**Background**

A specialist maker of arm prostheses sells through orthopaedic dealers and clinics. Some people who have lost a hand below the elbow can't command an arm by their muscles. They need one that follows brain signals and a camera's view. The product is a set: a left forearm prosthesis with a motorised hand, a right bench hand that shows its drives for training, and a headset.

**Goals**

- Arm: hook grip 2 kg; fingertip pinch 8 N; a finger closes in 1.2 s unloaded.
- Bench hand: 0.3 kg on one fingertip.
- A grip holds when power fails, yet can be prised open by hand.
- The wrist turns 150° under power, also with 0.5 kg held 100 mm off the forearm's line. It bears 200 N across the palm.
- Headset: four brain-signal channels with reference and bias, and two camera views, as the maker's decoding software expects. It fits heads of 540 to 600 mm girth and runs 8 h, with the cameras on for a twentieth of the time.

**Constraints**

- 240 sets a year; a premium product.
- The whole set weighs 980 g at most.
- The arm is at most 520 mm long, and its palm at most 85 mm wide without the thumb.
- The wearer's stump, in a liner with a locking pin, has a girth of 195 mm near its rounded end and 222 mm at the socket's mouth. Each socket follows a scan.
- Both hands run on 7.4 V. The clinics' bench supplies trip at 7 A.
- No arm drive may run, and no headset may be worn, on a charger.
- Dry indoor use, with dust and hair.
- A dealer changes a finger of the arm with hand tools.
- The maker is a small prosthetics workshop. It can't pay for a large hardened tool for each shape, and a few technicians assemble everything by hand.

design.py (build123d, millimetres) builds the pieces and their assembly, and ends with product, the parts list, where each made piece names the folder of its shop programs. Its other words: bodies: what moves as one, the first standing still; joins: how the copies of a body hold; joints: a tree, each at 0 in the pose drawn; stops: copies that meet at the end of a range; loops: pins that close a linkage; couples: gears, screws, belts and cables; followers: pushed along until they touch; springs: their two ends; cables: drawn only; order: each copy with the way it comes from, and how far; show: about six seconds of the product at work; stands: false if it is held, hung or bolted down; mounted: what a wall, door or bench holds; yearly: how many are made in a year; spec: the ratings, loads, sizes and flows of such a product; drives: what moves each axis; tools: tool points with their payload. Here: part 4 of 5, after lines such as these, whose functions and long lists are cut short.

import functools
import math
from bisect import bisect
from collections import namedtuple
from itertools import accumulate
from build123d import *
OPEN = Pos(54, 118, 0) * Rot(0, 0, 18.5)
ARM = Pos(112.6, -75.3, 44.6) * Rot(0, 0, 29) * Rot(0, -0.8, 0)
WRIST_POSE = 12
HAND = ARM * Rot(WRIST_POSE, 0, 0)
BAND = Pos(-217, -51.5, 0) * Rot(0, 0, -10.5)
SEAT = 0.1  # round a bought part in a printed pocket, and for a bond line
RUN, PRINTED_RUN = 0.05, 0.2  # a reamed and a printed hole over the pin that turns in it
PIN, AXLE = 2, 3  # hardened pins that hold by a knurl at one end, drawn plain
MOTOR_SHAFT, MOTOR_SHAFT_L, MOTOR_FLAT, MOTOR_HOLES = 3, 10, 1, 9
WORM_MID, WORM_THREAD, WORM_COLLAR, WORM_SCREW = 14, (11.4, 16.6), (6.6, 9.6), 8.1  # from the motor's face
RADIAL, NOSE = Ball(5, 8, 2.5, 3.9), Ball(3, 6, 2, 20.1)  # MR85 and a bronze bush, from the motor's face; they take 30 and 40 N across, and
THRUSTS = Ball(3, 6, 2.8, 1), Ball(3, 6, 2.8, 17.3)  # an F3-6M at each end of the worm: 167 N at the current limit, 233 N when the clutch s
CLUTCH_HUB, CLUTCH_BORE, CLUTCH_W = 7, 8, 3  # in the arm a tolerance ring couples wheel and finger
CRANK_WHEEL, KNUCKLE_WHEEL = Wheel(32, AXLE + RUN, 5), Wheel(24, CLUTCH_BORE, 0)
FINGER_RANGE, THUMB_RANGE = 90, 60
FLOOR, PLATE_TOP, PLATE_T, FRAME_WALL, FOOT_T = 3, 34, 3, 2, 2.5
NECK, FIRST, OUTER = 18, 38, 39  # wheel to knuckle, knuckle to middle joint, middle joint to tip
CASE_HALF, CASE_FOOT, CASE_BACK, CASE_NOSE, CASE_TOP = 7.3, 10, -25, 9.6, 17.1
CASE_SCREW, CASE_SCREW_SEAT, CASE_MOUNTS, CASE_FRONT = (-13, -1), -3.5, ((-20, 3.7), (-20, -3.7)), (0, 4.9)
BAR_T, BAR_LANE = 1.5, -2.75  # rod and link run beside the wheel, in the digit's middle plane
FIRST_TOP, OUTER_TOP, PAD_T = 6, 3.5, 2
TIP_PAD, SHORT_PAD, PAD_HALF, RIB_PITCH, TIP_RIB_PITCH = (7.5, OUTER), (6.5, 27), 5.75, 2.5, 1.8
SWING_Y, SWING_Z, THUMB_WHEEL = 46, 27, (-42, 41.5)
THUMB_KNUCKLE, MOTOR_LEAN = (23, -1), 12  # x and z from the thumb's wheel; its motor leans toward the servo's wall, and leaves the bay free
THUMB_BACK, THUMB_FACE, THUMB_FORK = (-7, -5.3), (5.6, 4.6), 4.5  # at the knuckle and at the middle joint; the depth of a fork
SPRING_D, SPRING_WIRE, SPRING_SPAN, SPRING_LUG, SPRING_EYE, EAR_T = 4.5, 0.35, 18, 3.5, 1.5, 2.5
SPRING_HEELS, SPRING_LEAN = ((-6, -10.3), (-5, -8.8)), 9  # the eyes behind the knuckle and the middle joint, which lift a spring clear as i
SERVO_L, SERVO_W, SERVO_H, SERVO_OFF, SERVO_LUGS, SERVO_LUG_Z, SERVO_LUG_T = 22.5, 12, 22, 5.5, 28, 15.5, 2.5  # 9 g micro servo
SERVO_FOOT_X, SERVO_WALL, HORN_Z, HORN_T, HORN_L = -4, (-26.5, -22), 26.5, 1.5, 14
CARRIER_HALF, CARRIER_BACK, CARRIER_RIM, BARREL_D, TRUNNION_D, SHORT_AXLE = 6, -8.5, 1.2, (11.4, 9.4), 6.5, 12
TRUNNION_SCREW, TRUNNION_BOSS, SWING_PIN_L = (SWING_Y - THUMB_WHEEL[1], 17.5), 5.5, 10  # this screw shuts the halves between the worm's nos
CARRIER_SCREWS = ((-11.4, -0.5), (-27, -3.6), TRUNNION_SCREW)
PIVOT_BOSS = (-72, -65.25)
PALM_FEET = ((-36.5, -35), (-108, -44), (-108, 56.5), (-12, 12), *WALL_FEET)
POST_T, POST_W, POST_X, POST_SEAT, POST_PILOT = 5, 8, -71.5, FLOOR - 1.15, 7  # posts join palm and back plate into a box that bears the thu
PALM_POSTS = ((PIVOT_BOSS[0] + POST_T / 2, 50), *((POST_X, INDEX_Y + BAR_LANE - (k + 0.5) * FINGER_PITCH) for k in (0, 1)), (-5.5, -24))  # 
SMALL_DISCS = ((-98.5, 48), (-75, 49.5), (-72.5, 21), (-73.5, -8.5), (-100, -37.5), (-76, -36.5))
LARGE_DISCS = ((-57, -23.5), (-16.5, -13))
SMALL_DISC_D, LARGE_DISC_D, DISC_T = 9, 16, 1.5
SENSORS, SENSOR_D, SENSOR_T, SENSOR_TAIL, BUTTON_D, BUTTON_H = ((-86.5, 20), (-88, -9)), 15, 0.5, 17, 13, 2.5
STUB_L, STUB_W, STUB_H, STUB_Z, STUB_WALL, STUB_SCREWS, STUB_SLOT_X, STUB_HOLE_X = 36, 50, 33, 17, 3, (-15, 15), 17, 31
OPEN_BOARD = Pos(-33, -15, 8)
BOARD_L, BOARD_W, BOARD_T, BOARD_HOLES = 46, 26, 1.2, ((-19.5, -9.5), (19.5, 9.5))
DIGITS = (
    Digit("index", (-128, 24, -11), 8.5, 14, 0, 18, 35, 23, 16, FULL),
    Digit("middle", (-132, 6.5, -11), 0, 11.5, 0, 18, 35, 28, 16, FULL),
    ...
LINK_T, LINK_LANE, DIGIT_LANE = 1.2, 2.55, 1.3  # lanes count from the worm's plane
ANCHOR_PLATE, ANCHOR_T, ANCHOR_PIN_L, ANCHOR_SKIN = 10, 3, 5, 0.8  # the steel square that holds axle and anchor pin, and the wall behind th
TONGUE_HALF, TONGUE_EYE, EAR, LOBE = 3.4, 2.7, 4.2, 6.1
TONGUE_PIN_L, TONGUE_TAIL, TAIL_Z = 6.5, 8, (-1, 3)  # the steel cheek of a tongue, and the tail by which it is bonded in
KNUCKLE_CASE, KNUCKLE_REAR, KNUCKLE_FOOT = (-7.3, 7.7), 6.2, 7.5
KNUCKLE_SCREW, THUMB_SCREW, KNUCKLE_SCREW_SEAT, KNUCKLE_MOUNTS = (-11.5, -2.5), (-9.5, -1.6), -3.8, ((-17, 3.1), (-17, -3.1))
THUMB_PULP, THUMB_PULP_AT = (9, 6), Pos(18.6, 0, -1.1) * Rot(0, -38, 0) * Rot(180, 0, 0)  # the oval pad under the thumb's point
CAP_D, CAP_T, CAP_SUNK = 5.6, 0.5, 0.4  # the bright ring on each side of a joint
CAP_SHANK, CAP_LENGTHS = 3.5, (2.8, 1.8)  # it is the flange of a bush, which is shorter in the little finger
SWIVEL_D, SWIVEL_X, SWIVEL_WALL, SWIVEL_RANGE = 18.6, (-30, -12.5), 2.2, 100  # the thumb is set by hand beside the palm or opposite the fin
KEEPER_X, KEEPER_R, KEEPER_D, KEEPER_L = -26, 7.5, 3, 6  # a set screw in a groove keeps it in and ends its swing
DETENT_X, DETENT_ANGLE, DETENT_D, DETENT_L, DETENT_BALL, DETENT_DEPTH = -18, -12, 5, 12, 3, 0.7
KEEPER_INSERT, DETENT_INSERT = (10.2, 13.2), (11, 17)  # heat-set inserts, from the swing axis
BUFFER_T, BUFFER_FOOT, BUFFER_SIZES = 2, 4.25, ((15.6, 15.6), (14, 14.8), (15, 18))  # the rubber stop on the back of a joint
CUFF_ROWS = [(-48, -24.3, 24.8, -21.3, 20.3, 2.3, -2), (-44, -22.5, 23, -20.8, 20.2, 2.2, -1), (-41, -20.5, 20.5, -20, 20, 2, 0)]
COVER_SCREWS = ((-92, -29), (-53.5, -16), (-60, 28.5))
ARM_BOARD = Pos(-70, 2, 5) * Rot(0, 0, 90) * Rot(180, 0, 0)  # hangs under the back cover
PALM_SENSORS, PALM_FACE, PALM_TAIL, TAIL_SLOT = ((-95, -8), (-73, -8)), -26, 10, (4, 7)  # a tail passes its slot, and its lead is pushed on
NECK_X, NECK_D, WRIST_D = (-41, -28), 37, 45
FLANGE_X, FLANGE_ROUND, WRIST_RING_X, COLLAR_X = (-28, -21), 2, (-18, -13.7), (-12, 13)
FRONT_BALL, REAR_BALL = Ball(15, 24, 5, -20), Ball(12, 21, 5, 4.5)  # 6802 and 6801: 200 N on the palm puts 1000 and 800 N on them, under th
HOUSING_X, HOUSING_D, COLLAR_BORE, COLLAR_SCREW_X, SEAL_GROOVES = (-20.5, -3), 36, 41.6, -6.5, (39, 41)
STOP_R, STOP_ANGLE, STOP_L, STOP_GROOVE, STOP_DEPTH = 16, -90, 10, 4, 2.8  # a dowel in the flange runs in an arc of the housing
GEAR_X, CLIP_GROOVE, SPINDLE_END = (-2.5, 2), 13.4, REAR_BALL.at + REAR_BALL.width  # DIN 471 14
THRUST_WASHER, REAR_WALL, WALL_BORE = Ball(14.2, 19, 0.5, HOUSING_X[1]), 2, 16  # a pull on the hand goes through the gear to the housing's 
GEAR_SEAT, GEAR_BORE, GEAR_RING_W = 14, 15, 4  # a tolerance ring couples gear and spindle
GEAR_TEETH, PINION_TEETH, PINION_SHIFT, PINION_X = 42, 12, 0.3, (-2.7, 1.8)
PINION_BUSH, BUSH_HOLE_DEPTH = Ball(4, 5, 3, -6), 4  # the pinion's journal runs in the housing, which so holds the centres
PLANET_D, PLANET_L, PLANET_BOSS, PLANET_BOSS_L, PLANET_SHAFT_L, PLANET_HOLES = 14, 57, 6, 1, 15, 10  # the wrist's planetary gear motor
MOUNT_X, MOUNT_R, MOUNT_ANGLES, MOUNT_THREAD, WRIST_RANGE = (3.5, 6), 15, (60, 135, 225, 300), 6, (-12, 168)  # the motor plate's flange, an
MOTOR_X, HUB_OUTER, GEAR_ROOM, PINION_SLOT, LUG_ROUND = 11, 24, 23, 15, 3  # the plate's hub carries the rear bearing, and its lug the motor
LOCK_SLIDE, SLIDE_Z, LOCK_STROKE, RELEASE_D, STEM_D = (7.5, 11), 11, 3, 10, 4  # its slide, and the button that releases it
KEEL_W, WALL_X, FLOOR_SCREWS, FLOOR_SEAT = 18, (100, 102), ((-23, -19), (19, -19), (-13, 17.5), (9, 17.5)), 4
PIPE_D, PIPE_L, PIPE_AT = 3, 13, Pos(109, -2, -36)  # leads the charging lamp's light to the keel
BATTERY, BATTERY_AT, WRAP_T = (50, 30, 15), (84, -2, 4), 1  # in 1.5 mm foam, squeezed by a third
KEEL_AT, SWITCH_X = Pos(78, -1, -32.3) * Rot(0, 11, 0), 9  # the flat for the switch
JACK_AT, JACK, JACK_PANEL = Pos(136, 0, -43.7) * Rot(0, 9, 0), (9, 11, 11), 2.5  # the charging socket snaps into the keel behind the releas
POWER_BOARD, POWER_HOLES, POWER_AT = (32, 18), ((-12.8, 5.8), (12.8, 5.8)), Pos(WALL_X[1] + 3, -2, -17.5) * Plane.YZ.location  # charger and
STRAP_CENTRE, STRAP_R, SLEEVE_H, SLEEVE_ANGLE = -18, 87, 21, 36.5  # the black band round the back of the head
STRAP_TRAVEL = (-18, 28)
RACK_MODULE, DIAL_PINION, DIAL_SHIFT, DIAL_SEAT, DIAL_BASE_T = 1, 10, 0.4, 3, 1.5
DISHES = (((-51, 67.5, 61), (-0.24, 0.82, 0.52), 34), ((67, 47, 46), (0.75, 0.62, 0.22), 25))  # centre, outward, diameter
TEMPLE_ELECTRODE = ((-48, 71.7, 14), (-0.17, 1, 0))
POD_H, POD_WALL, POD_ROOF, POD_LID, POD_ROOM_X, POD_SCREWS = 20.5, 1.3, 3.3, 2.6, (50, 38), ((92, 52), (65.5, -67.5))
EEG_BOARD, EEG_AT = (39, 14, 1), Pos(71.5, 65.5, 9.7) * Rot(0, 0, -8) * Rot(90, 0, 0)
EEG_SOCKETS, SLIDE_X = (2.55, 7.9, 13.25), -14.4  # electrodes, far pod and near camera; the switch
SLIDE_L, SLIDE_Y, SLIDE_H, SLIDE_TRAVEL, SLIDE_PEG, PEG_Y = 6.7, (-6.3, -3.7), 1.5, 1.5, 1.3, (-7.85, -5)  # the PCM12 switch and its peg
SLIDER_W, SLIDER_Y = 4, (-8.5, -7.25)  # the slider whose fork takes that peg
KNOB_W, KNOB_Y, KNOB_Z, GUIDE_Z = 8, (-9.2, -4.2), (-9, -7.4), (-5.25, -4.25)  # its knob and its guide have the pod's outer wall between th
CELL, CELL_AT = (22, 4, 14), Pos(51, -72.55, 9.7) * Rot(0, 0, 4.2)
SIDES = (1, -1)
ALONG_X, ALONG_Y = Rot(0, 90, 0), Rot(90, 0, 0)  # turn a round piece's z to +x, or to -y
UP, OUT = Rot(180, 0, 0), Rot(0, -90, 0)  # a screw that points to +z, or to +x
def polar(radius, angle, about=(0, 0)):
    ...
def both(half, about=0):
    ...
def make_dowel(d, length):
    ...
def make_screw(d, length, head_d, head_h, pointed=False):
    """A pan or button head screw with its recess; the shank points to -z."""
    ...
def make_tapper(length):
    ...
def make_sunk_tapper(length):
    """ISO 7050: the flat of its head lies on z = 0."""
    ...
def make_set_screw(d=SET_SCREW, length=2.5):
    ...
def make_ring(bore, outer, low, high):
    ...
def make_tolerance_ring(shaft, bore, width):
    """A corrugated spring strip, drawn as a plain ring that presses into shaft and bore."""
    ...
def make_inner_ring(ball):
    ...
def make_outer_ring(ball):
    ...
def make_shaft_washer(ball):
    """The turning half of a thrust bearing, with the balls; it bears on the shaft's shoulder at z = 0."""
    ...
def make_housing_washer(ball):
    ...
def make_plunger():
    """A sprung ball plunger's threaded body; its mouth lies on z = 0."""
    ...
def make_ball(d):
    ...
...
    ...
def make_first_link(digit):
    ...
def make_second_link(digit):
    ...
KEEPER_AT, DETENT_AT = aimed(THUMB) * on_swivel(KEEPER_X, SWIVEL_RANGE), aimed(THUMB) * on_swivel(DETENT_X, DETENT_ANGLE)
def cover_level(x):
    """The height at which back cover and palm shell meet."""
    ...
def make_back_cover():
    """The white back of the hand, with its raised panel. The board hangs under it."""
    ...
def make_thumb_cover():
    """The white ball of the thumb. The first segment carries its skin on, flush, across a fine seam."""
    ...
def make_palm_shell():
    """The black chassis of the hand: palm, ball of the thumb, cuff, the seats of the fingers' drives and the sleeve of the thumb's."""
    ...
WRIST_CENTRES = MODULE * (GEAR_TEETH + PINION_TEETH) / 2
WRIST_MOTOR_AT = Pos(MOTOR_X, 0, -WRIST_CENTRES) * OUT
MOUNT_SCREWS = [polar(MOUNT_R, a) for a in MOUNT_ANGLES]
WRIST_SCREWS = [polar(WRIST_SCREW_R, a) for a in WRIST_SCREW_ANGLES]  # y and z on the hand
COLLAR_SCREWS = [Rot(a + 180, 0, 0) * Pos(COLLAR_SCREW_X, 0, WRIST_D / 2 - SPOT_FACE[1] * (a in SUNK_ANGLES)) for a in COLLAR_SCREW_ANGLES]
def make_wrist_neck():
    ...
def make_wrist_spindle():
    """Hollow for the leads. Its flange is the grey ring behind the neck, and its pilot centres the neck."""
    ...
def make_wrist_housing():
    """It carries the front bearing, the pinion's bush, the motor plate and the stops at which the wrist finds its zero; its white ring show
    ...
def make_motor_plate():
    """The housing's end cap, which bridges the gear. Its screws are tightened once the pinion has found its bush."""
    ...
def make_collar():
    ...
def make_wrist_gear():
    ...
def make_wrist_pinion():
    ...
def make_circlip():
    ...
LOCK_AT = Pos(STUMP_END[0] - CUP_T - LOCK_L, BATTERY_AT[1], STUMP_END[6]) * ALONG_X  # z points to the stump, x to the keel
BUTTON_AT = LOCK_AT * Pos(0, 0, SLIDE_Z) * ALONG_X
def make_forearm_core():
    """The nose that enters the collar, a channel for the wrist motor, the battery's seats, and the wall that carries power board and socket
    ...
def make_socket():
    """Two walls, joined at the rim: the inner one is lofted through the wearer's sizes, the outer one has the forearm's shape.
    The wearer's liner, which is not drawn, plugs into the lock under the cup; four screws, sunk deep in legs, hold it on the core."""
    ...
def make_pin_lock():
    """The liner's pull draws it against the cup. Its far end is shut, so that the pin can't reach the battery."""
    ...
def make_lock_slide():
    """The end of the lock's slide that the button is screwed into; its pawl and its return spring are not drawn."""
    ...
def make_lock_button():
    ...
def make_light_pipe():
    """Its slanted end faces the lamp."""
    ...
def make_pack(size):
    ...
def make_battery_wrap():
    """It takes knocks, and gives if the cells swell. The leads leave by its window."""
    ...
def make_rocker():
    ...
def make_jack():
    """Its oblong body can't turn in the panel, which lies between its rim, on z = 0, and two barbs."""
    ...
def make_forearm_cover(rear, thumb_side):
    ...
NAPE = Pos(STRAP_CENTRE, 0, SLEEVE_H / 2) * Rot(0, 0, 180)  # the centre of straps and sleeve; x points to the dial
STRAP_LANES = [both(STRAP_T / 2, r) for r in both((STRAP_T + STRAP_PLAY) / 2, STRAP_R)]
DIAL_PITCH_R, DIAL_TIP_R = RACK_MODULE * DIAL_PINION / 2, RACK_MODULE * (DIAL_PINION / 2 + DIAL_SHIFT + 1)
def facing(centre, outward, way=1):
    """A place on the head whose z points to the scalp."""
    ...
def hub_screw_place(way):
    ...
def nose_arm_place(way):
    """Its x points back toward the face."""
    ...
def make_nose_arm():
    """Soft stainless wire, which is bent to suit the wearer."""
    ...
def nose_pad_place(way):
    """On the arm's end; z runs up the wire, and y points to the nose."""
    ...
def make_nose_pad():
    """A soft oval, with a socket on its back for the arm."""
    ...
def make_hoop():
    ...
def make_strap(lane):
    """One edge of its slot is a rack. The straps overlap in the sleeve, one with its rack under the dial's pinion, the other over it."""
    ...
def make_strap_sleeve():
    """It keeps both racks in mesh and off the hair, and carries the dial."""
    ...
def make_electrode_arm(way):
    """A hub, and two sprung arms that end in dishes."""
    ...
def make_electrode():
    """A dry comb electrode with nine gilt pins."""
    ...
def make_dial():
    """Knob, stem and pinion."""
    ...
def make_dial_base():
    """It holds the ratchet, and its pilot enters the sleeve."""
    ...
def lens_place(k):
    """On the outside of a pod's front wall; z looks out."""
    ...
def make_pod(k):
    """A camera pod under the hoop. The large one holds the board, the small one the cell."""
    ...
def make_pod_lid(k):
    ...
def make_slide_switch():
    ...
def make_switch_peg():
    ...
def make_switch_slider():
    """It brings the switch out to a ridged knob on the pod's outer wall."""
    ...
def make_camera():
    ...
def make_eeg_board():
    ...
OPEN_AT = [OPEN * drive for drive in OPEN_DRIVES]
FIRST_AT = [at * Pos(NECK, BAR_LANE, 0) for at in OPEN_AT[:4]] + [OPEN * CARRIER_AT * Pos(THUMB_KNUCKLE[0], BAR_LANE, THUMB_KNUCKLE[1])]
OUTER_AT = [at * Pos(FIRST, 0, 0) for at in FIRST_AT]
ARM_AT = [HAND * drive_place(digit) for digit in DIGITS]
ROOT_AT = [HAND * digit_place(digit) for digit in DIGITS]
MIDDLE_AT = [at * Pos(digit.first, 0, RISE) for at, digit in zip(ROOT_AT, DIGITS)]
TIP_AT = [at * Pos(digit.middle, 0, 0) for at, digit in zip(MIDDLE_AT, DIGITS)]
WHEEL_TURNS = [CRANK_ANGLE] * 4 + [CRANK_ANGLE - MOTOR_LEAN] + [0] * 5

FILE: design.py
WHEELS = [CRANK_WHEEL] * 5 + [KNUCKLE_WHEEL] * 5
DRIVE_AT = OPEN_AT + ARM_AT[:4] + [ARM_AT[4] * UP]
WHEEL_AT = [at * ALONG_Y * Rot(0, 0, turn) for at, turn in zip(DRIVE_AT, WHEEL_TURNS)]
MOTOR_AT = [at * motor_place(wheel, wheel is CRANK_WHEEL) for at, wheel in zip(DRIVE_AT, WHEELS)]
WORM_AT = [at * motor_place(wheel, False) * Rot(0, 0, wheel.teeth * turn) for at, wheel, turn in zip(DRIVE_AT, WHEELS, WHEEL_TURNS)]  # in phase with its wheel
LANE = LINK_LANE - DIGIT_LANE
JOINT_AT = MIDDLE_AT + TIP_AT[:4]  # the arm's five middle joints and four end joints
JOINT_WIDTHS = [digit.sizes[1][0] for digit in DIGITS] + [digit.sizes[2][0] for digit in FINGERS]
LITTLE_JOINTS = (3, 8)
FULL_JOINTS = [j for j in range(len(JOINT_AT)) if j not in LITTLE_JOINTS]
CAP_AT = [[at * Pos(0, way * (width / 2 - CAP_SUNK), 0) * Rot(-90 * way, 0, 0) for way in SIDES] for at, width in zip(JOINT_AT, JOINT_WIDTHS)]
THRUST_PLACES = Pos(0, 0, THRUSTS[0].at + THRUSTS[0].width) * UP, Pos(0, 0, THRUSTS[1].at)
GRIP_AT = [at * place * UP for k, digit in enumerate(DIGITS) for at, place in zip((ROOT_AT[k], MIDDLE_AT[k]), grip_places(digit)) if place is not None]
BUFFER = Pos(-0.1 - BUFFER_T, 0, 0) * Plane.YZ.location
SPRING_AT = [at * Pos(x, SPRING_LANE, z) * Rot(0, 90 + lean, 0) * Pos(0, 0, SPRING_LUG / 2) for at, (x, z), lean in zip((FIRST_AT[4], OUTER_AT[4]), SPRING_ANCHORS, (SPRING_LEAN, 0))]
SENSOR_AT = [OPEN * Pos(x, y, PLATE_TOP) for x, y in SENSORS] + [HAND * Pos(x, y, PALM_FACE) * Rot(0, 180, 0) for x, y in PALM_SENSORS]
BOARD_AT = [OPEN * OPEN_BOARD, HAND * ARM_BOARD]
ELECTRODE_AT = [BAND * at for way in SIDES for at in (*(facing(centre, outward, way) * Pos(0, 0, 1.3) for centre, outward, _ in DISHES), facing(*TEMPLE_ELECTRODE, way))]
DIAL_AT = BAND * Pos(STRAP_CENTRE - STRAP_R - DIAL_SEAT - DIAL_BASE_T, 0, SLEEVE_H / 2) * OUT
SLIDER_AT = BAND * EEG_AT * Pos(SLIDE_X + SLIDE_TRAVEL / 2, 0, 0)
KEEL = ARM * KEEL_AT * Pos(0, 0, -0.6)
GEAR_AT = HAND * ALONG_X
PINION_AT = ARM * WRIST_MOTOR_AT * Rot(0, 0, 180 / PINION_TEETH + WRIST_POSE * GEAR_TEETH / PINION_TEETH)

if __name__ == "__main__":
    gearmotor, motor_shaft, worm, set_screw = make_gearmotor(), make_motor_shaft(), make_worm(), make_set_screw()
    shaft_washer, housing_washer, radial_inner, radial_outer = make_shaft_washer(THRUSTS[0]), make_housing_washer(THRUSTS[0]), make_inner_ring(RADIAL), make_outer_ring(RADIAL)
    nose_bush, clutch_ring = make_ring(NOSE.bore + RUN, NOSE.outer, 0, NOSE.width), make_tolerance_ring(CLUTCH_HUB, CLUTCH_BORE, CLUTCH_W)
    short_screw, middle_screw, long_screw, hub_screw = make_tapper(6.5), make_tapper(7), make_tapper(9.5), make_sunk_tapper(6.5)
    long_pin, arm_axle, crank_pin, short_axle = (make_dowel(AXLE, length) for length in (14, 15, 5, SHORT_AXLE))
    anchor_pin, tongue_pin, pin_8, pin_12, pin_14 = (make_dowel(PIN, length) for length in (ANCHOR_PIN_L, TONGUE_PIN_L, 8, 12, 14))
    drive_half, drive_lid, knuckle_half, knuckle_lid = make_drive_half(False), make_drive_half(True), make_knuckle_half(False), make_knuckle_half(True)
    crank_wheel, knuckle_wheel, push_rod, curl_link = make_wheel(CRANK_WHEEL), make_wheel(KNUCKLE_WHEEL), make_push_rod(), make_curl_link()
    first_segment, outer_segment, tip_pad, short_pad = make_first_segment(), make_outer_segment(), make_tip_pad(), make_short_pad()
    small_disc, large_disc, button, board = make_disc(SMALL_DISC_D), make_disc(LARGE_DISC_D), make_button(), make_board()
    long_sensor, short_sensor, spring = make_force_sensor(SENSOR_TAIL), make_force_sensor(PALM_TAIL), make_thumb_spring()
    small_insert, large_insert, foot_screw = make_ring(2, 3, -3, 0), make_ring(3, 4, -4, 0), make_screw(2, 5, 4, 1.6)
    button_screw, wrist_screw, motor_screw = make_screw(3, 8, 5.7, 1.65), make_screw(3, 25, 5.7, 1.65), make_screw(1.6, 10, 3.2, 1.3)
    long_root, long_middle, fingertip, grip = make_root_segment(DIGITS[0]), make_middle_segment(DIGITS[1]), make_tip_segment(DIGITS[0]), make_grip()
    long_first_link, long_second_link, large_buffer, small_buffer, thumb_buffer = make_first_link(DIGITS[0]), make_second_link(DIGITS[1]), *map(make_buffer, BUFFER_SIZES)
    plate_screw, electrode, camera, nose_arm, nose_pad = make_screw(3, 14, 5.7, 1.65), make_electrode(), make_camera(), make_nose_arm(), make_nose_pad()
    root_plate, anchor_plate, tongue_plate, pulp_pad = make_root_plate(), make_anchor_plate(), make_tongue_plate(), make_pulp_pad()
    pivot_cap, little_cap = (make_pivot_cap(length) for length in CAP_LENGTHS)
    first_link_at = [at * between(*first_link_eyes(digit), LANE) for at, digit in zip(ROOT_AT, DIGITS)]
    second_link_at = [at * between(*second_link_eyes(digit), LANE) for at, digit in zip(MIDDLE_AT, FINGERS)]
    assembly = Compound(children=[
        *[at * gearmotor for at in MOTOR_AT[:5]],  # Open motor
        *[at * motor_shaft for at in WORM_AT[:5]],  # Open motor shaft
        *[at * gearmotor for at in MOTOR_AT[5:]],  # Arm motor
        *[at * motor_shaft for at in WORM_AT[5:]],  # Arm motor shaft
        *[at * worm for at in WORM_AT],  # Worm
        *[at * Pos(MOTOR_FLAT + 2.5, 0, WORM_SCREW) * ALONG_X * set_screw for at in WORM_AT],  # Set screw
        *[at * place * shaft_washer for at in WORM_AT for place in THRUST_PLACES],  # Thrust bearing inner
        *[at * place * housing_washer for at in MOTOR_AT for place in THRUST_PLACES],  # Thrust bearing outer
        *[at * Pos(0, 0, RADIAL.at) * radial_inner for at in WORM_AT],  # Worm bearing inner
        *[at * Pos(0, 0, RADIAL.at) * radial_outer for at in MOTOR_AT],  # Worm bearing outer
        *[at * Pos(0, 0, NOSE.at) * nose_bush for at in MOTOR_AT],  # Nose bush
        *[at * pin_at((0, 0), 0, 14) * long_pin for at in OPEN_AT[:4]],  # Axle
        OPEN_AT[4] * pin_at((0, 0), 0, SHORT_AXLE) * short_axle,  # Thumb axle-1
        *[at * pin_at((0, 0), KNUCKLE_CASE[1]) * arm_axle for at in ARM_AT],  # Arm axle
        *[at * pin_at(CASE_SCREW, CASE_SCREW_SEAT) * long_screw for at in OPEN_AT[:4]],  # Case screw
        *[at * pin_at(KNUCKLE_SCREW if k < 4 else THUMB_SCREW, KNUCKLE_SCREW_SEAT) * long_screw for k, at in enumerate(ARM_AT)],  # Case screw
        *[OPEN * CARRIER_AT * pin_at(xz, CASE_SCREW_SEAT) * long_screw for xz in CARRIER_SCREWS],  # Carrier screw
        *[at * Pos(x, y, -CASE_FOOT - 1.15) * UP * short_screw for at in OPEN_AT[:4] for x, y in CASE_MOUNTS],  # Mount screw
        *[at * Pos(x, y, -KNUCKLE_FOOT - 1.5) * UP * short_screw for at in ARM_AT[:4] for x, y in KNUCKLE_MOUNTS],  # Mount screw
        *[at * Pos(*CASE_FRONT, -CASE_FOOT - 1.15) * UP * short_screw for at in OPEN_AT[:4]],  # Front screw
        *[at * board for at in BOARD_AT],  # Controller board
        *[at * Pos(x, y, BOARD_T) * short_screw for at in BOARD_AT for x, y in BOARD_HOLES],  # Board screw
        *[at * long_sensor for at in SENSOR_AT[:2]],  # Plate sensor
        *[at * short_sensor for at in SENSOR_AT[2:]],  # Palm sensor
        *[at * Pos(0, 0, SENSOR_T) * button for at in SENSOR_AT],  # Sensor button
        # The open hand
        OPEN * make_back_plate(),  # Back plate-1
        OPEN * make_palm_plate(),  # Palm plate-1
        *[OPEN * Pos(x, y, FLOOR) * small_insert for x, y in PALM_FEET],  # Foot insert
        *[OPEN * Pos(x, y, FLOOR + FOOT_T) * foot_screw for x, y in PALM_FEET],  # Foot screw
        *[OPEN * Pos(x, y, POST_SEAT) * UP * short_screw for x, y in PALM_POSTS],  # Post screw
        OPEN * Pos(0, 0, STUB_Z) * make_wrist_stub(),  # Wrist stub-1
        OPEN * Pos(0, 0, STUB_Z) * ALONG_X * make_bush(),  # Lead bush-1
        *[OPEN * Pos(0, y, STUB_Z) * ALONG_X * large_insert for y in STUB_SCREWS],  # Stub insert
        *[OPEN * Pos(STUB_WALL, y, STUB_Z) * ALONG_X * button_screw for y in STUB_SCREWS],  # Stub screw
        *[OPEN * Pos(x, y, PLATE_TOP) * small_disc for x, y in SMALL_DISCS],  # Small disc
        *[OPEN * Pos(x, y, PLATE_TOP) * large_disc for x, y in LARGE_DISCS],  # Large disc
        *[at * drive_half for at in OPEN_AT[:4]],  # Drive half
        *[at * drive_lid for at in OPEN_AT[:4]],  # Drive lid
        *[at * crank_wheel for at in WHEEL_AT[:5]],  # Crank wheel
        *[at * pin_at(polar(CRANK_WHEEL.crank, turn), -1, 5) * crank_pin for at, turn in zip(OPEN_AT, WHEEL_TURNS)],  # Crank pin
        *[at * between(CRANK_PIN, (NECK + CRANK_PIN[0], CRANK_PIN[1]), BAR_LANE) * push_rod for at in OPEN_AT[:4]],  # Push rod
        OPEN * CARRIER_AT * Pos(CRANK_PIN[0], 0, CRANK_PIN[1]) * between((0, 0), THUMB_KNUCKLE, BAR_LANE) * make_push_rod(math.hypot(*THUMB_KNUCKLE)),  # Thumb rod-1
        *[at * between(*CURL_EYES, 0) * curl_link for at in FIRST_AT],  # Curl link
        *[at * pin_at(CURL_FROM, 0, 8) * pin_8 for at in FIRST_AT],  # Neck pin
        *[at * first_segment for at in FIRST_AT[:4]],  # First segment
        FIRST_AT[4] * make_thumb_first_segment(),  # Thumb first segment-1
        *[at * outer_segment for at in OUTER_AT[:4]],  # Outer segment
        OUTER_AT[4] * make_thumb_outer_segment(),  # Thumb outer segment-1
        *[at * pin_at((0, 0), 0, 14) * long_pin for at in FIRST_AT],  # Knuckle pin
        *[at * pin_at(CRANK_PIN, 0, 14) * long_pin for at in FIRST_AT],  # Rod pin
        *[at * pin_at((0, 0), 0, 14) * pin_14 for at in OUTER_AT],  # Middle pin
        *[at * pin_at(CURL_TO, 0, 14) * pin_14 for at in OUTER_AT],  # Curl pin
        *[at * Pos(0, 0, OUTER_TOP) * tip_pad for at in OUTER_AT[:4]],  # Tip pad
        OUTER_AT[4] * Pos(0, PAD_HALF, THUMB_FACE[1]) * ALONG_Y * make_thumb_pad(),  # Thumb pad-1
        *[at * Pos(0, 0, FIRST_TOP) * short_pad for at in FIRST_AT[:4]],  # Short pad
        *[at * spring for at in SPRING_AT],  # Thumb spring
        OPEN_AT[4] * make_thumb_carrier(),  # Thumb carrier-1
        OPEN_AT[4] * make_thumb_carrier(lid=True),  # Carrier lid-1
        OPEN * Pos(PIVOT_BOSS[0], SWING_Y, SWING_Z) * ALONG_X * make_dowel(AXLE, SWING_PIN_L),  # Swing pin-1
        OPEN * SERVO_AT * make_servo(),  # Servo-1
        OPEN * SERVO_AT * make_servo_horn(),  # Servo horn-1
        *[OPEN * Pos(SERVO_FOOT_X - SERVO_LUG_Z, y, SWING_Z) * ALONG_X * middle_screw for y in SERVO_LUG_Y],  # Servo screw
        # The arm's hand
        *[at * knuckle_half for at in ARM_AT[:4]],  # Knuckle half
        *[at * knuckle_lid for at in ARM_AT[:4]],  # Knuckle lid
        ARM_AT[4] * make_knuckle_half(False, thumb=True),  # Thumb half-1
        ARM_AT[4] * make_knuckle_half(True, thumb=True),  # Thumb lid-1
        HAND * KEEPER_AT * Pos(0, 0, KEEPER_INSERT[1]) * make_ring(KEEPER_D, KEEPER_D + 1, KEEPER_INSERT[0] - KEEPER_INSERT[1], 0),  # Keeper insert-1
        HAND * DETENT_AT * Pos(0, 0, DETENT_INSERT[1]) * make_ring(DETENT_D, DETENT_D + 1, DETENT_INSERT[0] - DETENT_INSERT[1], 0),  # Detent insert-1
        HAND * KEEPER_AT * Pos(0, 0, KEEPER_R + KEEPER_L) * make_set_screw(KEEPER_D, KEEPER_L),  # Keeper screw-1
        HAND * DETENT_AT * Pos(0, 0, SWIVEL_D / 2 + 0.2) * make_plunger(),  # Detent-1
        HAND * DETENT_AT * Pos(0, 0, (SWIVEL_D + DETENT_BALL) / 2 - DETENT_DEPTH) * make_ball(DETENT_BALL),  # Detent ball-1
        *[at * knuckle_wheel for at in WHEEL_AT[5:]],  # Knuckle wheel
        *[at * pin_at((0, 0), ROOT_PLATE_Y) * root_plate for at in ROOT_AT],  # Root plate
        *[at * clutch_ring for at in WHEEL_AT[5:]],  # Clutch ring
        *[at * anchor_plate_place(digit) * anchor_plate for at, digit in zip(ARM_AT, DIGITS)],  # Anchor plate
        *[at * pin_at(anchor(digit), KNUCKLE_CASE[1] - ANCHOR_SKIN) * anchor_pin for at, digit in zip(ARM_AT, DIGITS)],  # Anchor pin
        *[at * long_root for at in ROOT_AT[:2]],  # Long root
        ROOT_AT[2] * make_root_segment(DIGITS[2]),  # Ring root-1
        ROOT_AT[3] * make_root_segment(DIGITS[3]),  # Little root-1
        ROOT_AT[4] * make_root_segment(THUMB),  # Thumb root-1
        MIDDLE_AT[0] * make_middle_segment(DIGITS[0]),  # Index middle-1
        *[at * long_middle for at in MIDDLE_AT[1:3]],  # Long middle

        MIDDLE_AT[3] * make_middle_segment(DIGITS[3]),  # Little middle-1
        *[at * fingertip for at in TIP_AT[:3]],  # Fingertip
        TIP_AT[3] * make_tip_segment(DIGITS[3]),  # Little tip-1
        TIP_AT[4] * make_tip_segment(THUMB),  # Thumb tip-1
        *[at * long_first_link for at in first_link_at[:2]],  # Long first link
        first_link_at[2] * make_first_link(DIGITS[2]),  # Ring first link-1
        first_link_at[3] * make_first_link(DIGITS[3]),  # Little first link-1
        first_link_at[4] * make_first_link(THUMB),  # Thumb link-1
        second_link_at[0] * make_second_link(DIGITS[0]),  # Index second link-1
        *[at * long_second_link for at in second_link_at[1:3]],  # Long second link
        second_link_at[3] * make_second_link(DIGITS[3]),  # Little second link-1
        *[JOINT_AT[j] * pin_at((0, 0), 0, 14) * pin_14 for j in FULL_JOINTS],  # Joint pin
        *[JOINT_AT[j] * pin_at((0, 0), 0, 12) * pin_12 for j in LITTLE_JOINTS],  # Little joint pin
        *[at * pin_at((0, 0), TONGUE_HALF - SEAT) * tongue_plate for at in JOINT_AT],  # Tongue plate
        *[at * pin_at(PUSHED, TONGUE_HALF) * tongue_pin for at in JOINT_AT],  # Tongue pin
        *[at * pin_at(PUSHING, 0, 12) * pin_12 for at in MIDDLE_AT[:4]],  # Fork pin
        *[at * BUFFER * large_buffer for at in MIDDLE_AT[:3]],  # Large buffer
        MIDDLE_AT[4] * BUFFER * thumb_buffer,  # Thumb buffer-1
        *[at * BUFFER * small_buffer for at in TIP_AT[:4] + MIDDLE_AT[3:4]],  # Small buffer
        *[at * grip for at in GRIP_AT],  # Grip pad
        *[at * pulp_place(digit) * pulp_pad for at, digit in zip(TIP_AT, FINGERS)],  # Pulp pad
        TIP_AT[4] * THUMB_PULP_AT * make_thumb_pulp_pad(),  # Thumb pulp pad-1
        *[at * pivot_cap for j in FULL_JOINTS for at in CAP_AT[j]],  # Pivot cap
        *[at * little_cap for j in LITTLE_JOINTS for at in CAP_AT[j]],  # Little pivot cap
        HAND * make_palm_shell(),  # Palm shell-1
        HAND * make_back_cover(),  # Back cover-1
        HAND * make_thumb_cover(),  # Thumb cover-1
        *[HAND * Pos(x, y, cover_level(x) - 3.5) * UP * long_screw for x, y in COVER_SCREWS],  # Cover screw
        # The wrist
        HAND * make_wrist_neck(),  # Wrist neck-1
        *[HAND * Pos(CUFF_ROWS[0][0], y, z) * OUT * wrist_screw for y, z in WRIST_SCREWS],  # Wrist screw
        GEAR_AT * make_wrist_spindle(),  # Wrist spindle-1
        GEAR_AT * Pos(*polar(STOP_R, STOP_ANGLE), FLANGE_X[0]) * make_dowel(AXLE, STOP_L),  # Stop pin-1
        GEAR_AT * Pos(0, 0, FRONT_BALL.at) * make_inner_ring(FRONT_BALL),  # Wrist bearing inner-1
        ARM * ALONG_X * Pos(0, 0, FRONT_BALL.at) * make_outer_ring(FRONT_BALL),  # Wrist bearing outer-1
        GEAR_AT * Pos(0, 0, REAR_BALL.at) * make_inner_ring(REAR_BALL),  # Rear bearing inner-1
        ARM * ALONG_X * Pos(0, 0, REAR_BALL.at) * make_outer_ring(REAR_BALL),  # Rear bearing outer-1
        GEAR_AT * Pos(0, 0, sum(GEAR_X) / 2) * make_tolerance_ring(GEAR_SEAT, GEAR_BORE, GEAR_RING_W),  # Wrist clutch ring-1
        GEAR_AT * make_wrist_gear(),  # Wrist gear-1
        GEAR_AT * Pos(0, 0, GEAR_X[1] + 0.1) * make_circlip(),  # Circlip-1
        ARM * ALONG_X * make_wrist_housing(),  # Wrist housing-1
        ARM * ALONG_X * Pos(0, 0, (FLANGE_X[1] + WRIST_RING_X[0]) / 2) * make_ring(SEAL_GROOVES[0] - 1, WRIST_D - 1, *both(2)),  # Wrist seal-1
        ARM * ALONG_X * Pos(0, 0, (WRIST_RING_X[1] + COLLAR_X[0]) / 2) * make_o_ring(SEAL_GROOVES[1], 2),  # Collar seal-1
        ARM * ALONG_X * make_collar(),  # Collar-1
        *[ARM * at * button_screw for at in COLLAR_SCREWS],  # Collar screw
        ARM * WRIST_MOTOR_AT * make_planetary_motor(),  # Wrist motor-1
        ARM * WRIST_MOTOR_AT * Pos(0, 0, -PLANET_L) * make_brake(),  # Wrist brake-1
        PINION_AT * make_motor_shaft(PLANET_SHAFT_L),  # Wrist motor shaft-1
        PINION_AT * Pos(0, 0, MOTOR_X) * UP * make_wrist_pinion(),  # Wrist pinion-1
        ARM * ALONG_X * Pos(WRIST_CENTRES, 0, PINION_BUSH.at) * make_ring(PINION_BUSH.bore, PINION_BUSH.outer, 0, PINION_BUSH.width),  # Pinion bush-1
        ARM * ALONG_X * make_motor_plate(),  # Motor plate-1
        ARM * ALONG_X * Pos(0, 0, THRUST_WASHER.at) * make_ring(THRUST_WASHER.bore, THRUST_WASHER.outer, 0, THRUST_WASHER.width),  # Thrust washer-1
        *[ARM * ALONG_X * Pos(x, y, MOUNT_X[1]) * plate_screw for x, y in MOUNT_SCREWS],  # Plate screw
        *[ARM * WRIST_MOTOR_AT * Pos(0, y, MOTOR_X - MOUNT_X[0]) * motor_screw for y in both(PLANET_HOLES / 2)],  # Motor screw
        # The forearm
        ARM * make_forearm_core(),  # Forearm core-1
        ARM * make_forearm_cover(rear=False, thumb_side=True),  # Front inner cover-1
        ARM * make_forearm_cover(rear=False, thumb_side=False),  # Front outer cover-1
        ARM * make_forearm_cover(rear=True, thumb_side=True),  # Rear inner cover-1
        ARM * make_forearm_cover(rear=True, thumb_side=False),  # Rear outer cover-1
        ARM * Pos(BATTERY_AT) * make_pack(BATTERY),  # Battery-1
        ARM * Pos(BATTERY_AT) * make_battery_wrap(),  # Battery wrap-1
        ARM * make_socket(),  # Socket-1
        *[ARM * Pos(WALL_X[1], y, z) * ALONG_X * large_insert for y, z in FLOOR_SCREWS],  # Floor insert
        *[ARM * Pos(WALL_X[1] + FLOOR_SEAT, y, z) * ALONG_X * button_screw for y, z in FLOOR_SCREWS],  # Floor screw
        ARM * LOCK_AT * make_pin_lock(),  # Pin lock-1
        ARM * BUTTON_AT * make_lock_slide(),  # Lock slide-1
        ARM * BUTTON_AT * make_lock_button(),  # Lock button-1
        ARM * PIPE_AT * make_light_pipe(),  # Light pipe-1
        ARM * POWER_AT * make_board(POWER_BOARD, POWER_HOLES),  # Power board-1
        *[ARM * POWER_AT * Pos(x, y, BOARD_T) * short_screw for x, y in POWER_HOLES],  # Board screw
        KEEL * Pos(SWITCH_X, 0, 0) * UP * make_rocker(),  # Stop switch-1
        ARM * JACK_AT * make_jack(),  # Charging socket-1
        # The headset
        BAND * make_hoop(),  # Hoop-1
        *[BAND * nose_arm_place(way) * nose_arm for way in SIDES],  # Nose arm
        *[BAND * nose_pad_place(way) * nose_pad for way in SIDES],  # Nose pad
        BAND * NAPE * make_strap(0),  # Inner strap-1
        BAND * NAPE * UP * make_strap(1),  # Outer strap-1
        BAND * NAPE * make_strap_sleeve(),  # Strap sleeve-1
        DIAL_AT * make_dial_base(),  # Dial base-1
        DIAL_AT * make_dial(),  # Dial-1
        BAND * make_electrode_arm(1),  # Left electrode arm-1
        BAND * make_electrode_arm(-1),  # Right electrode arm-1
        *[BAND * hub_screw_place(way) * hub_screw for way in SIDES],  # Hub screw
        *[at * electrode for at in ELECTRODE_AT],  # Electrode
        BAND * make_pod(0),  # Board pod-1
        BAND * make_pod(1),  # Cell pod-1
        BAND * make_pod_lid(0),  # Board pod lid-1
        BAND * make_pod_lid(1),  # Cell pod lid-1
        *[BAND * Pos(x, y, POD_LID - 0.8) * UP * short_screw for x, y in POD_SCREWS],  # Lid screw
        *[BAND * lens_place(k) * Pos(0, 0, -POD_WALL) * camera for k in (0, 1)],  # Camera
        BAND * EEG_AT * make_eeg_board(),  # EEG board-1
        BAND * EEG_AT * Pos(SLIDE_X, 0, 0) * make_slide_switch(),  # Slide switch-1
        SLIDER_AT * make_switch_peg(),  # Switch peg-1
        SLIDER_AT * make_switch_slider(),  # Switch slider-1
        BAND * CELL_AT * make_pack(CELL),  # Headset cell-1
    ])


# ---- The product
WHITE, BLACK, SILVER = "white plastic", "black plastic", "#aab4b8 paint"
GLOSS = "white paint"
NAMES = [digit.name for digit in DIGITS]
ROOTS = ["Long root-1", "Long root-2", "Ring root-1", "Little root-1", "Thumb root-1"]
MIDDLES = ["Index middle-1", "Long middle-1", "Long middle-2", "Little middle-1"]
TIPS = ["Fingertip-1", "Fingertip-2", "Fingertip-3", "Little tip-1", "Thumb tip-1"]
FIRST_LINKS = ["Long first link-1", "Long first link-2", "Ring first link-1", "Little first link-1", "Thumb link-1"]
SECOND_LINKS = ["Index second link-1", "Long second link-1", "Long second link-2", "Little second link-1"]
OPEN_PIECES = [("Drive half", "Thumb carrier"), ("Drive lid", "Carrier lid"), ("Axle", "Thumb axle"), ("Push rod", "Thumb rod"), ("First segment", "Thumb first segment"),
               ("Outer segment", "Thumb outer segment"), ("Tip pad", "Thumb pad")]  # of a finger and of the thumb
BUFFERS = ["Large buffer-1", "Large buffer-2", "Large buffer-3", "Small buffer-5", "Thumb buffer-1"]
GRIPPED = [copy for k, digit in enumerate(DIGITS) for copy, place in zip((ROOTS[k], MIDDLES[min(k, 3)]), grip_places(digit)) if place is not None]
# 0.1 N m at the 1 A limit, times 24, at 42 %; the same through 75:1 and 32 teeth. The speed is that at 7.4 V with no load.
# Each mesh is a hardened, polished worm in a throated bronze wheel, greased and run in: 460 MPa on one flank at the rated torque, and 780 at the limit, or 550 where two teeth share it.
# Each digit finds its zero on its opening stop, at a quarter of the current; a fist ends on the palm, at about 85 degrees.
# With the thumb opposed, its pad meets the index pad at 24 and 51 degrees; open, it reaches 65 under the palm.
# In the arm each wheel slips on its hub at 1.4 N m, and its teeth yield at 2.2: a knocked finger folds away, and with the power off 20 N on a fingertip prises the grip open.
FINGER_DRIVE = {"rated": 0.35, "peak": 1.0, "speed": 95}
bodies, joins, joints, loops, couples, drives = {"base": ["Forearm core-1"]}, [], [], [], [], []


def made(material, finish, *names):
    return {name: {"folder": name.lower().replace(" ", "_"), "material": material, "finish": finish} for name in names}


def bought(what, *names, **more):
    return {name: {"bought": what, **more} for name in names}


def point(at, *xyz):
    return [round(v, 3) for v in (at * Pos(*xyz)).position]


def way(at, *xyz):
    return [round(v, 5) for v in ((at * Pos(*xyz)).position - at.position).normalized()]


def put(copies, at, direction, travel=20):
    return {"put": [copies] if isinstance(copies, str) else list(copies), "from": way(at, *direction), "travel": travel}


def carry(copy, at, *moves):
    return {"put": [copy], "path": [[round(v, 3) for v in (at * Pos(*move)).position - at.position] for move in moves]}


def several(name, *numbers):
    return [f"{name}-{n}" for n in numbers]


def hinge(name, on, copies, at, xz=(0, 0), axis=(0, 1, 0), **more):
    """A body, and the hinge of the same name that it turns on."""
    bodies[name] = list(copies)
    joints.append({"name": name, "type": "hinge", "on": on, "moves": name, "at": point(at, xz[0], 0, xz[1]), "axis": way(at, *axis), **more})


def slide(name, on, copies, at, axis, **more):
    bodies[name] = list(copies)
    joints.append({"name": name, "type": "slide", "on": on, "moves": name, "at": point(at, 0, 0, 0), "axis": way(at, *axis), **more})


def close_loop(a, b, at, xz):
    loops.append({"between": [a, b], "at": point(at, xz[0], 0, xz[1]), "axis": way(at, 0, 1, 0)})


def join(how, piece, *others):
    joins.extend([other, piece, how] for other in others)


def worm_drive(n, name, on, half, motor, wheel, driven, ratio):
    """Gearmotor, worm and bearings of drive n. Gives the steps that put them together."""
    at, (kind, number) = WORM_AT[n - 1], motor.split("-")
    shaft, worm, bush = f"{kind} shaft-{number}", f"Worm-{n}", f"Nose bush-{n}"
    radial, rear, front = ([f"{bearing} bearing {ring}-{copy}" for ring in ("inner", "outer")] for bearing, copy in (("Worm", n), ("Thrust", 2 * n - 1), ("Thrust", 2 * n)))
    bodies[on] += [motor, radial[1], rear[1], front[1], bush]
    hinge(f"{name} worm", on, [worm, shaft, f"Set screw-{n}", radial[0], rear[0], front[0]], at, axis=(0, 0, 1))
    join("press", worm, radial[0], front[0])  # light k5 seats, drawn at their nominal size
    couples.append({"follows": f"{name} worm", "drive": driven, "ratio": ratio, "between": [worm, wheel]})
    drives.append({"joint": f"{name} knuckle", "by": [motor, shaft], **FINGER_DRIVE})
    return [put(worm, at, (0, 0, 1)), put(radial, at, (0, 0, -1)), put(front, at, (0, 0, 1)), put(bush, at, (0, 0, 1)), put(rear, at, (0, 0, -1)), put([motor, shaft], at, (0, 0, -1)), put(f"Set screw-{n}", at, (1, 0, 0), 8)]


def open_digit(k):
    """Wheel, rod, two segments and link of a digit of the open hand. Gives the steps that put it together."""
    n, name, on, at, first_at, outer_at = k + 1, f"open {NAMES[k]}", "thumb swing" if k == 4 else "base", OPEN_AT[k], FIRST_AT[k], OUTER_AT[k]
    half, lid, axle, push_rod, first, outer, tip_pad = (f"{thumb}-1" if k == 4 else f"{finger}-{n}" for finger, thumb in OPEN_PIECES)
    wheel, closing = f"Crank wheel-{n}", (0, -1, 0)
    pads, screws = ([], several("Carrier screw", 1, 2, 3)) if k == 4 else ([f"Short pad-{n}"], [f"Case screw-{n}"])
    bodies[on] += [half, lid, axle, f"Neck pin-{n}", *screws]
    hinge(f"{name} knuckle", on, [first, f"Knuckle pin-{n}", f"Rod pin-{n}", *(pads or ["Thumb spring-2"])], first_at, axis=closing, range=[0, THUMB_RANGE if k == 4 else FINGER_RANGE])
    hinge(f"{name} middle joint", f"{name} knuckle", [outer, f"Middle pin-{n}", f"Curl pin-{n}", tip_pad], outer_at, axis=closing)
    hinge(f"{name} link", on, [f"Curl link-{n}"], first_at, CURL_FROM, closing)
    hinge(f"{name} wheel", on, [wheel, f"Crank pin-{n}"], at, axis=closing)
    hinge(f"{name} rod", f"{name} knuckle", [push_rod], first_at, CRANK_PIN, closing)
    close_loop(f"{name} rod", f"{name} wheel", at * Pos(0, BAR_LANE, 0), polar(CRANK_WHEEL.crank, WHEEL_TURNS[k]))
    close_loop(f"{name} link", f"{name} middle joint", outer_at, CURL_TO)
    join("press", half, axle, f"Neck pin-{n}")
    for piece, pins in ((wheel, ("Crank pin",)), (first, ("Knuckle pin", "Rod pin")), (outer, ("Middle pin", "Curl pin"))):
        join("press", piece, *(f"{pin}-{n}" for pin in pins))
    join("glue", outer, tip_pad)
    join("glue", first, *pads)
    gears = worm_drive(n, name, on, half, f"Open motor-{n}", wheel, f"{name} wheel", CRANK_WHEEL.teeth)
    return [{"group": f"{name} gears", "steps": [*gears, put(wheel, at, (0, 0, -1)), put(f"Crank pin-{n}", at, closing)]},
            {"group": name, "steps": [put(half, at, closing), put(f"@{name} gears", at, closing), put([axle, f"Neck pin-{n}"], at, (0, 1, 0)), put([push_rod, f"Curl link-{n}"], at, closing), put(lid, at, closing),
                                      put(screws, at, closing), put(first, first_at, (1, 0, -0.16), 55), put([f"Knuckle pin-{n}", f"Rod pin-{n}"], at, (0, 1, 0)), put(outer, first_at, (1, 0, 0)),
                                      put([f"Middle pin-{n}", f"Curl pin-{n}"], at, (0, 1, 0)), put([tip_pad, *pads], first_at, (1, 0, 0) if k == 4 else (0.3, 0, 1), 30)]}]


def finger_joint(j, forked, tongued):
    """Joins what belongs to joint j of the arm to its two segments. Gives the joint pin, the two pivot caps, the tongue plate and the tongue pin."""
    pin, cap, n = ("Little joint pin", "Little pivot cap", LITTLE_JOINTS.index(j) + 1) if j in LITTLE_JOINTS else ("Joint pin", "Pivot cap", FULL_JOINTS.index(j) + 1)
    pin, caps, plate, tongue_pin = f"{pin}-{n}", several(cap, 2 * n - 1, 2 * n), f"Tongue plate-{j + 1}", f"Tongue pin-{j + 1}"
    join("press", forked, *caps)
    join("press", caps[1], pin)
    join("press", tongued, tongue_pin)
    join("glue", tongued, plate)
    return pin, caps, plate, tongue_pin


def arm_digit(k):
    """Segments and links of a digit of the arm. Gives the steps that put it together."""
    n, name, at, root_at, finger = k + 1, f"arm {NAMES[k]}", ARM_AT[k], ROOT_AT[k], k < 4
    root, second, wheel, plate, ring = ROOTS[k], MIDDLES[k] if finger else TIPS[k], f"Knuckle wheel-{n}", f"Root plate-{n}", f"Clutch ring-{n}"
    on, half, lid = ("wrist", f"Knuckle half-{n}", f"Knuckle lid-{n}") if finger else ("arm thumb swing", "Thumb half-1", "Thumb lid-1")
    pads = lambda copy: [f"Grip pad-{j + 1}" for j, under in enumerate(GRIPPED) if under == copy] + [f"Pulp pad-{n}" if finger else "Thumb pulp pad-1"] * (copy == TIPS[k])
    capping = lambda caps: [put(cap, root_at, (0, way, 0)) for cap, way in zip(caps, SIDES)]
    pin, caps, cheek, tongue_pin = finger_joint(k, root, second)
    root_pins, across, ahead, behind = [pin] + [f"Fork pin-{n}"] * finger, (0, -1, 0), (1, 0, 0), (-1, 0, 0)
    anchor_plate, anchor_pins = f"Anchor plate-{n}", [f"Arm axle-{n}", f"Anchor pin-{n}"]
    bodies[on] += [half, lid, anchor_plate, *anchor_pins, f"Case screw-{n + 4}", *several("Mount screw", 2 * n + 7, 2 * n + 8) * finger]
    hinge(f"{name} knuckle", on, [root, wheel, plate, ring, *root_pins, BUFFERS[k], *pads(root), *caps], root_at, range=[0, FINGER_RANGE if finger else THUMB_RANGE])
    hinge(f"{name} middle joint", f"{name} knuckle", [second, cheek, tongue_pin, *pads(second)], MIDDLE_AT[k])
    hinge(f"{name} first link", on, [FIRST_LINKS[k]], at * Pos(0, LINK_LANE, 0), anchor(DIGITS[k]))
    close_loop(f"{name} first link", f"{name} middle joint", MIDDLE_AT[k] * Pos(0, LANE, 0), PUSHED)
    join("press", anchor_plate, *anchor_pins)
    join("press", root, *root_pins[1:])
    join("press", ring, plate, wheel)  # its slip is no joint
    join("glue", half, anchor_plate)
    join("glue", root, plate, BUFFERS[k], *pads(root))
    join("glue", second, *pads(second))
    steps, outer = [], [put(second, root_at, ahead), put(cheek, root_at, behind), put(FIRST_LINKS[k], root_at, behind), put(tongue_pin, root_at, across)]
    if finger:
        end_pin, end_caps, cheek, tongue_pin = finger_joint(k + 5, second, TIPS[k])
        bodies[f"{name} middle joint"] += [end_pin, *end_caps, f"Small buffer-{n}"]
        hinge(f"{name} end joint", f"{name} middle joint", [TIPS[k], cheek, tongue_pin, *pads(TIPS[k])], TIP_AT[k])
        hinge(f"{name} second link", f"{name} knuckle", [SECOND_LINKS[k]], MIDDLE_AT[k] * Pos(0, LANE, 0), PUSHING)
        close_loop(f"{name} second link", f"{name} end joint", TIP_AT[k] * Pos(0, LANE, 0), PUSHED)
        join("glue", second, f"Small buffer-{n}")
        join("glue", TIPS[k], *pads(TIPS[k]))
        steps.append({"group": f"{name} tip", "steps": [put(TIPS[k], root_at, ahead), put(cheek, root_at, behind), put(SECOND_LINKS[k], root_at, behind), put(tongue_pin, root_at, across)]})
        outer += [*capping(end_caps), put(f"@{name} tip", root_at, ahead, 45), put(end_pin, root_at, across), put(f"Small buffer-{n}", root_at, (0, 0, 1))]
    steps += [{"group": f"{name} outer", "steps": outer},
              {"group": f"{name} clutch", "steps": [put(plate, root_at, ahead), put(ring, root_at, (0, 1, 0)), put(wheel, root_at, (0, 1, 0))]},
              {"group": f"{name} gears", "steps": worm_drive(n + 5, name, on, half, f"Arm motor-{n}", wheel, f"{name} knuckle", KNUCKLE_WHEEL.teeth * (-1 if finger else 1))},
              {"group": f"{name} digit", "steps": [put(root, root_at, ahead), *capping(caps), put(f"@{name} clutch", root_at, behind), put(f"@{name} outer", root_at, ahead, 55), put(root_pins, root_at, across),
                                                   put(BUFFERS[k], root_at, (0, 0, 1)), put(pads(root) + pads(second) + pads(TIPS[k]) * finger, root_at, (0, 0, -1)),
                                                   put(f"@{name} gears", DRIVE_AT[n + 4], (0, 0, 1))]},  # the worm is laid in the wheel's throat, and both go into the housing together
              {"group": f"{name} anchor", "steps": [put(anchor_plate, at, across), put(anchor_pins, at, (0, 1, 0))]}]
    return steps + [{"group": name, "steps": [put(copy, at, across) for copy in (half, f"@{name} anchor", f"@{name} digit", lid, f"Case screw-{n + 4}")]}]


hinge("thumb swing", "base", ["Servo horn-1", "Thumb spring-1"], OPEN * Pos(SERVO_FOOT_X - HORN_Z, SWING_Y, SWING_Z), axis=(1, 0, 0), range=[0, 90])
hinge("wrist", "base", ["Wrist spindle-1", "Stop pin-1", "Wrist neck-1", "Palm shell-1", "Back cover-1", "Thumb cover-1", "Wrist gear-1", "Circlip-1", "Controller board-2", "Wrist bearing inner-1", "Rear bearing inner-1", *several("Wrist screw", 1, 2, 3),
                        "Wrist clutch ring-1", "Keeper screw-1", "Keeper insert-1", "Detent-1", "Detent insert-1", *several("Cover screw", 1, 2, 3), *several("Board screw", 3, 4), *several("Palm sensor", 1, 2), *several("Sensor button", 3, 4)], ARM * Pos(WRIST_RING_X[1], 0, 0), axis=(1, 0, 0), range=list(WRIST_RANGE))
# The grip's force passes through the thumb's swing axis, so the detent's 0.3 N m has only side loads to hold.
hinge("arm thumb swing", "wrist", [], HAND * aimed(THUMB) * Pos(sum(SWIVEL_X) / 2, 0, 0), axis=(1, 0, 0), range=[0, SWIVEL_RANGE], holds_by=["Detent ball-1", "Thumb half-1"])
slide("detent", "wrist", ["Detent ball-1"], HAND * DETENT_AT * Pos(0, 0, SWIVEL_D / 2), (0, 0, 1), range=[0, DETENT_DEPTH + 0.2])
slide("lock release", "base", ["Lock slide-1", "Lock button-1"], ARM * BUTTON_AT * Pos(0, 0, sum(LOCK_SLIDE) / 2), (0, 0, -1), range=[0, LOCK_STROKE], holds_by="hand")
slide("headset switch", "base", ["Switch slider-1", "Switch peg-1"], SLIDER_AT * Pos(0, sum(SLIDER_Y) / 2, GUIDE_Z[0]), (-1, 0, 0), range=[0, SLIDE_TRAVEL], holds_by=["Switch peg-1", "Slide switch-1"])
hinge("wrist pinion", "base", ["Wrist pinion-1", "Wrist motor shaft-1"], ARM * Pos(0, 0, -WRIST_CENTRES), axis=(1, 0, 0))
# The straps slide in the sleeve along their arc, and the hoop springs open or shut with them. The dial's own ratchet holds it both ways.
STRAP_RADII = [sum(lane) / 2 for lane in STRAP_LANES]
SLEEVE_RANGE, STRAP_RANGE, DIAL_RANGE = ([round(math.degrees(travel / radius), 1) for travel in STRAP_TRAVEL] for radius in (*STRAP_RADII, DIAL_PITCH_R))
hinge("sleeve", "base", ["Strap sleeve-1", "Dial base-1"], BAND * NAPE, axis=(0, 0, -1), range=SLEEVE_RANGE)
hinge("outer strap", "sleeve", ["Outer strap-1"], BAND * NAPE, axis=(0, 0, -1), range=STRAP_RANGE, flexes="Hoop-1")
hinge("dial", "sleeve", ["Dial-1"], DIAL_AT, axis=(0, 0, 1), range=DIAL_RANGE, holds_by=["Dial-1", "Dial base-1"])
for follower, strap, radius in zip(("sleeve", "outer strap"), ("Inner strap-1", "Outer strap-1"), STRAP_RADII):
    couples.append({"follows": follower, "drive": "dial", "ratio": DIAL_PITCH_R / radius, "between": [strap, "Dial-1"]})
couples.append({"follows": "wrist pinion", "drive": "wrist", "ratio": -GEAR_TEETH / PINION_TEETH, "between": ["Wrist pinion-1", "Wrist gear-1"]})
drives.append({"joint": "thumb swing", "by": ["Servo-1", "Servo horn-1"], "rated": 0.08, "peak": 0.18, "speed": 500})
# 0.25 N m, and 0.6 at the 1 A limit, through 42/12 at 90 %; 74 rpm at 7.4 V. The gear slips at 2.1 N m, which is 0.67 at the gearbox.
# Without current the brake holds the rotor with 0.005 N m, which is 3 N m at the wrist: a load stays as it is turned, and only the slipping gear lets it go.
drives.append({"joint": "wrist", "by": ["Wrist motor-1", "Wrist motor shaft-1"], "rated": 0.78, "peak": 1.9, "speed": 125, "brake": True})
join("press", "Back plate-1", *several("Foot insert", *range(1, 7)))  # knurled and melted in
join("press", "Palm plate-1", *several("Stub insert", 1, 2))  # knurled and melted in
join("press", "Palm plate-1", "Swing pin-1", "Lead bush-1")
join("glue", "Thumb carrier-1", "Servo horn-1")
join("glue", "Palm plate-1", *several("Small disc", *range(1, 7)), *several("Large disc", 1, 2), *several("Plate sensor", 1, 2))
join("glue", "Palm shell-1", *several("Palm sensor", 1, 2), "Thumb cover-1")
for number, sensor in enumerate(several("Plate sensor", 1, 2) + several("Palm sensor", 1, 2)):
    join("glue", sensor, f"Sensor button-{number + 1}")
join("press", "Wrist spindle-1", "Stop pin-1", "Wrist bearing inner-1", "Rear bearing inner-1")  # m6 dowel, k5 and j5 seats, drawn at their nominal size
join("press", "Wrist housing-1", "Wrist bearing outer-1", "Pinion bush-1")
join("press", "Motor plate-1", "Rear bearing outer-1")
join("press", "Wrist clutch ring-1", "Wrist spindle-1", "Wrist gear-1")  # its slip is no joint
join("press", "Palm shell-1", "Keeper insert-1", "Detent insert-1")  # knurled and melted in
join("press", "Forearm core-1", *several("Floor insert", 1, 2, 3, 4))  # knurled and melted in
join("snap", "Wrist spindle-1", "Circlip-1")
join("glue", "Wrist motor shaft-1", "Wrist pinion-1")  # retaining compound; the flat takes the torque
join("glue", "Forearm core-1", "Front inner cover-1", "Front outer cover-1")
join("glue", "Socket-1", "Rear inner cover-1", "Rear outer cover-1", "Pin lock-1", "Light pipe-1")
join("snap", "Forearm core-1", "Stop switch-1")
join("snap", "Socket-1", "Charging socket-1")
join("glue", "Hoop-1", "Inner strap-1", "Outer strap-1", "Board pod-1", "Cell pod-1", *several("Electrode", 3, 6))
for number in (1, 2):
    join("glue", f"Nose arm-{number}", "Hoop-1", f"Nose pad-{number}")
join("glue", "Strap sleeve-1", "Dial base-1")
join("glue", "Left electrode arm-1", *several("Electrode", 1, 2))

join("glue", "Right electrode arm-1", *several("Electrode", 4, 5))
join("solder", "EEG board-1", "Slide switch-1")
join("glue", "Board pod-1", "Camera-1")
join("glue", "Cell pod-1", "Camera-2")
join("glue", "Cell pod-1", "Headset cell-1")  # pull-off tape, so that it can be changed
join("glue", "Battery-1", "Battery wrap-1")

ABOVE, BELOW, AHEAD, BEHIND = (0, 0, 1), (0, 0, -1), (-1, 0, 0), (1, 0, 0)  # for a hand, ahead is toward its fingers
order = [
    *(step for k in range(5) for step in open_digit(k)),
    {"group": "swinging thumb", "steps": [put("@open thumb", OPEN, ABOVE), put(several("Thumb spring", 1, 2), OPEN, ABOVE), put(["Servo-1", "Servo horn-1"], OPEN, BEHIND)]},
    {"group": "palm", "steps": [put("Palm plate-1", OPEN, ABOVE), put(several("Stub insert", 1, 2), OPEN, BEHIND), put("Lead bush-1", OPEN, AHEAD, 10), put("@swinging thumb", OPEN, BELOW, 50), put("Swing pin-1", OPEN, AHEAD, 14), put(several("Servo screw", 1, 2), OPEN, BEHIND, 30)]},
    put("Back plate-1", OPEN, ABOVE), put(several("Foot insert", *range(1, 7)), OPEN, ABOVE), *(put(f"@open {name}", OPEN, ABOVE, 40) for name in NAMES[:4]), put(several("Mount screw", *range(1, 9)) + several("Front screw", 1, 2, 3, 4), OPEN, BELOW),
    put("Controller board-1", OPEN, ABOVE), put(several("Board screw", 1, 2), OPEN, ABOVE), put("@palm", OPEN, ABOVE, 40), put(several("Foot screw", *range(1, 7)), OPEN, ABOVE, 40), put(several("Post screw", 1, 2, 3, 4), OPEN, BELOW),
    put("Wrist stub-1", OPEN, BEHIND), put(several("Stub screw", 1, 2), OPEN, BEHIND, 45), put(several("Plate sensor", 1, 2), OPEN, ABOVE), put(several("Sensor button", 1, 2), OPEN, ABOVE),
    put(several("Small disc", *range(1, 7)) + several("Large disc", 1, 2), OPEN, ABOVE),
    *(step for k in range(5) for step in arm_digit(k)),
    {"group": "wrist drive", "steps": [put("Motor plate-1", ARM, AHEAD), put(["Rear bearing inner-1", "Rear bearing outer-1"], ARM, AHEAD), put(["Wrist motor-1", "Wrist motor shaft-1", "Wrist brake-1"], ARM, BEHIND),
                                       put(several("Motor screw", 1, 2), ARM, AHEAD), put("Wrist pinion-1", ARM, AHEAD)]},
    {"group": "wrist unit", "steps": [put("Wrist housing-1", ARM, ABOVE), put("Pinion bush-1", ARM, BEHIND), put("Wrist seal-1", ARM, AHEAD), put("Collar seal-1", ARM, BEHIND), put(["Wrist bearing inner-1", "Wrist bearing outer-1"], ARM, AHEAD),
                                      put("Wrist spindle-1", ARM, AHEAD, 35), put("Stop pin-1", ARM, AHEAD), put("Thrust washer-1", ARM, BEHIND), put("Wrist clutch ring-1", ARM, BEHIND), put("Wrist gear-1", ARM, BEHIND),
                                      put("Circlip-1", ARM, BEHIND), put("@wrist drive", ARM, BEHIND), put(several("Plate screw", 1, 2, 3, 4), ARM, BEHIND, 90)]},
    {"group": "socket", "steps": [put("Socket-1", ARM, ABOVE), put(["Pin lock-1", "Lock slide-1"], ARM, AHEAD, 30), put("Lock button-1", ARM, BELOW, 40), put("Light pipe-1", ARM, BELOW), put("Charging socket-1", ARM * JACK_AT, BELOW)]},
    {"group": "back of the hand", "steps": [put("Back cover-1", HAND, ABOVE), put("Controller board-2", HAND, BELOW), put(several("Board screw", 3, 4), HAND, BELOW)]},
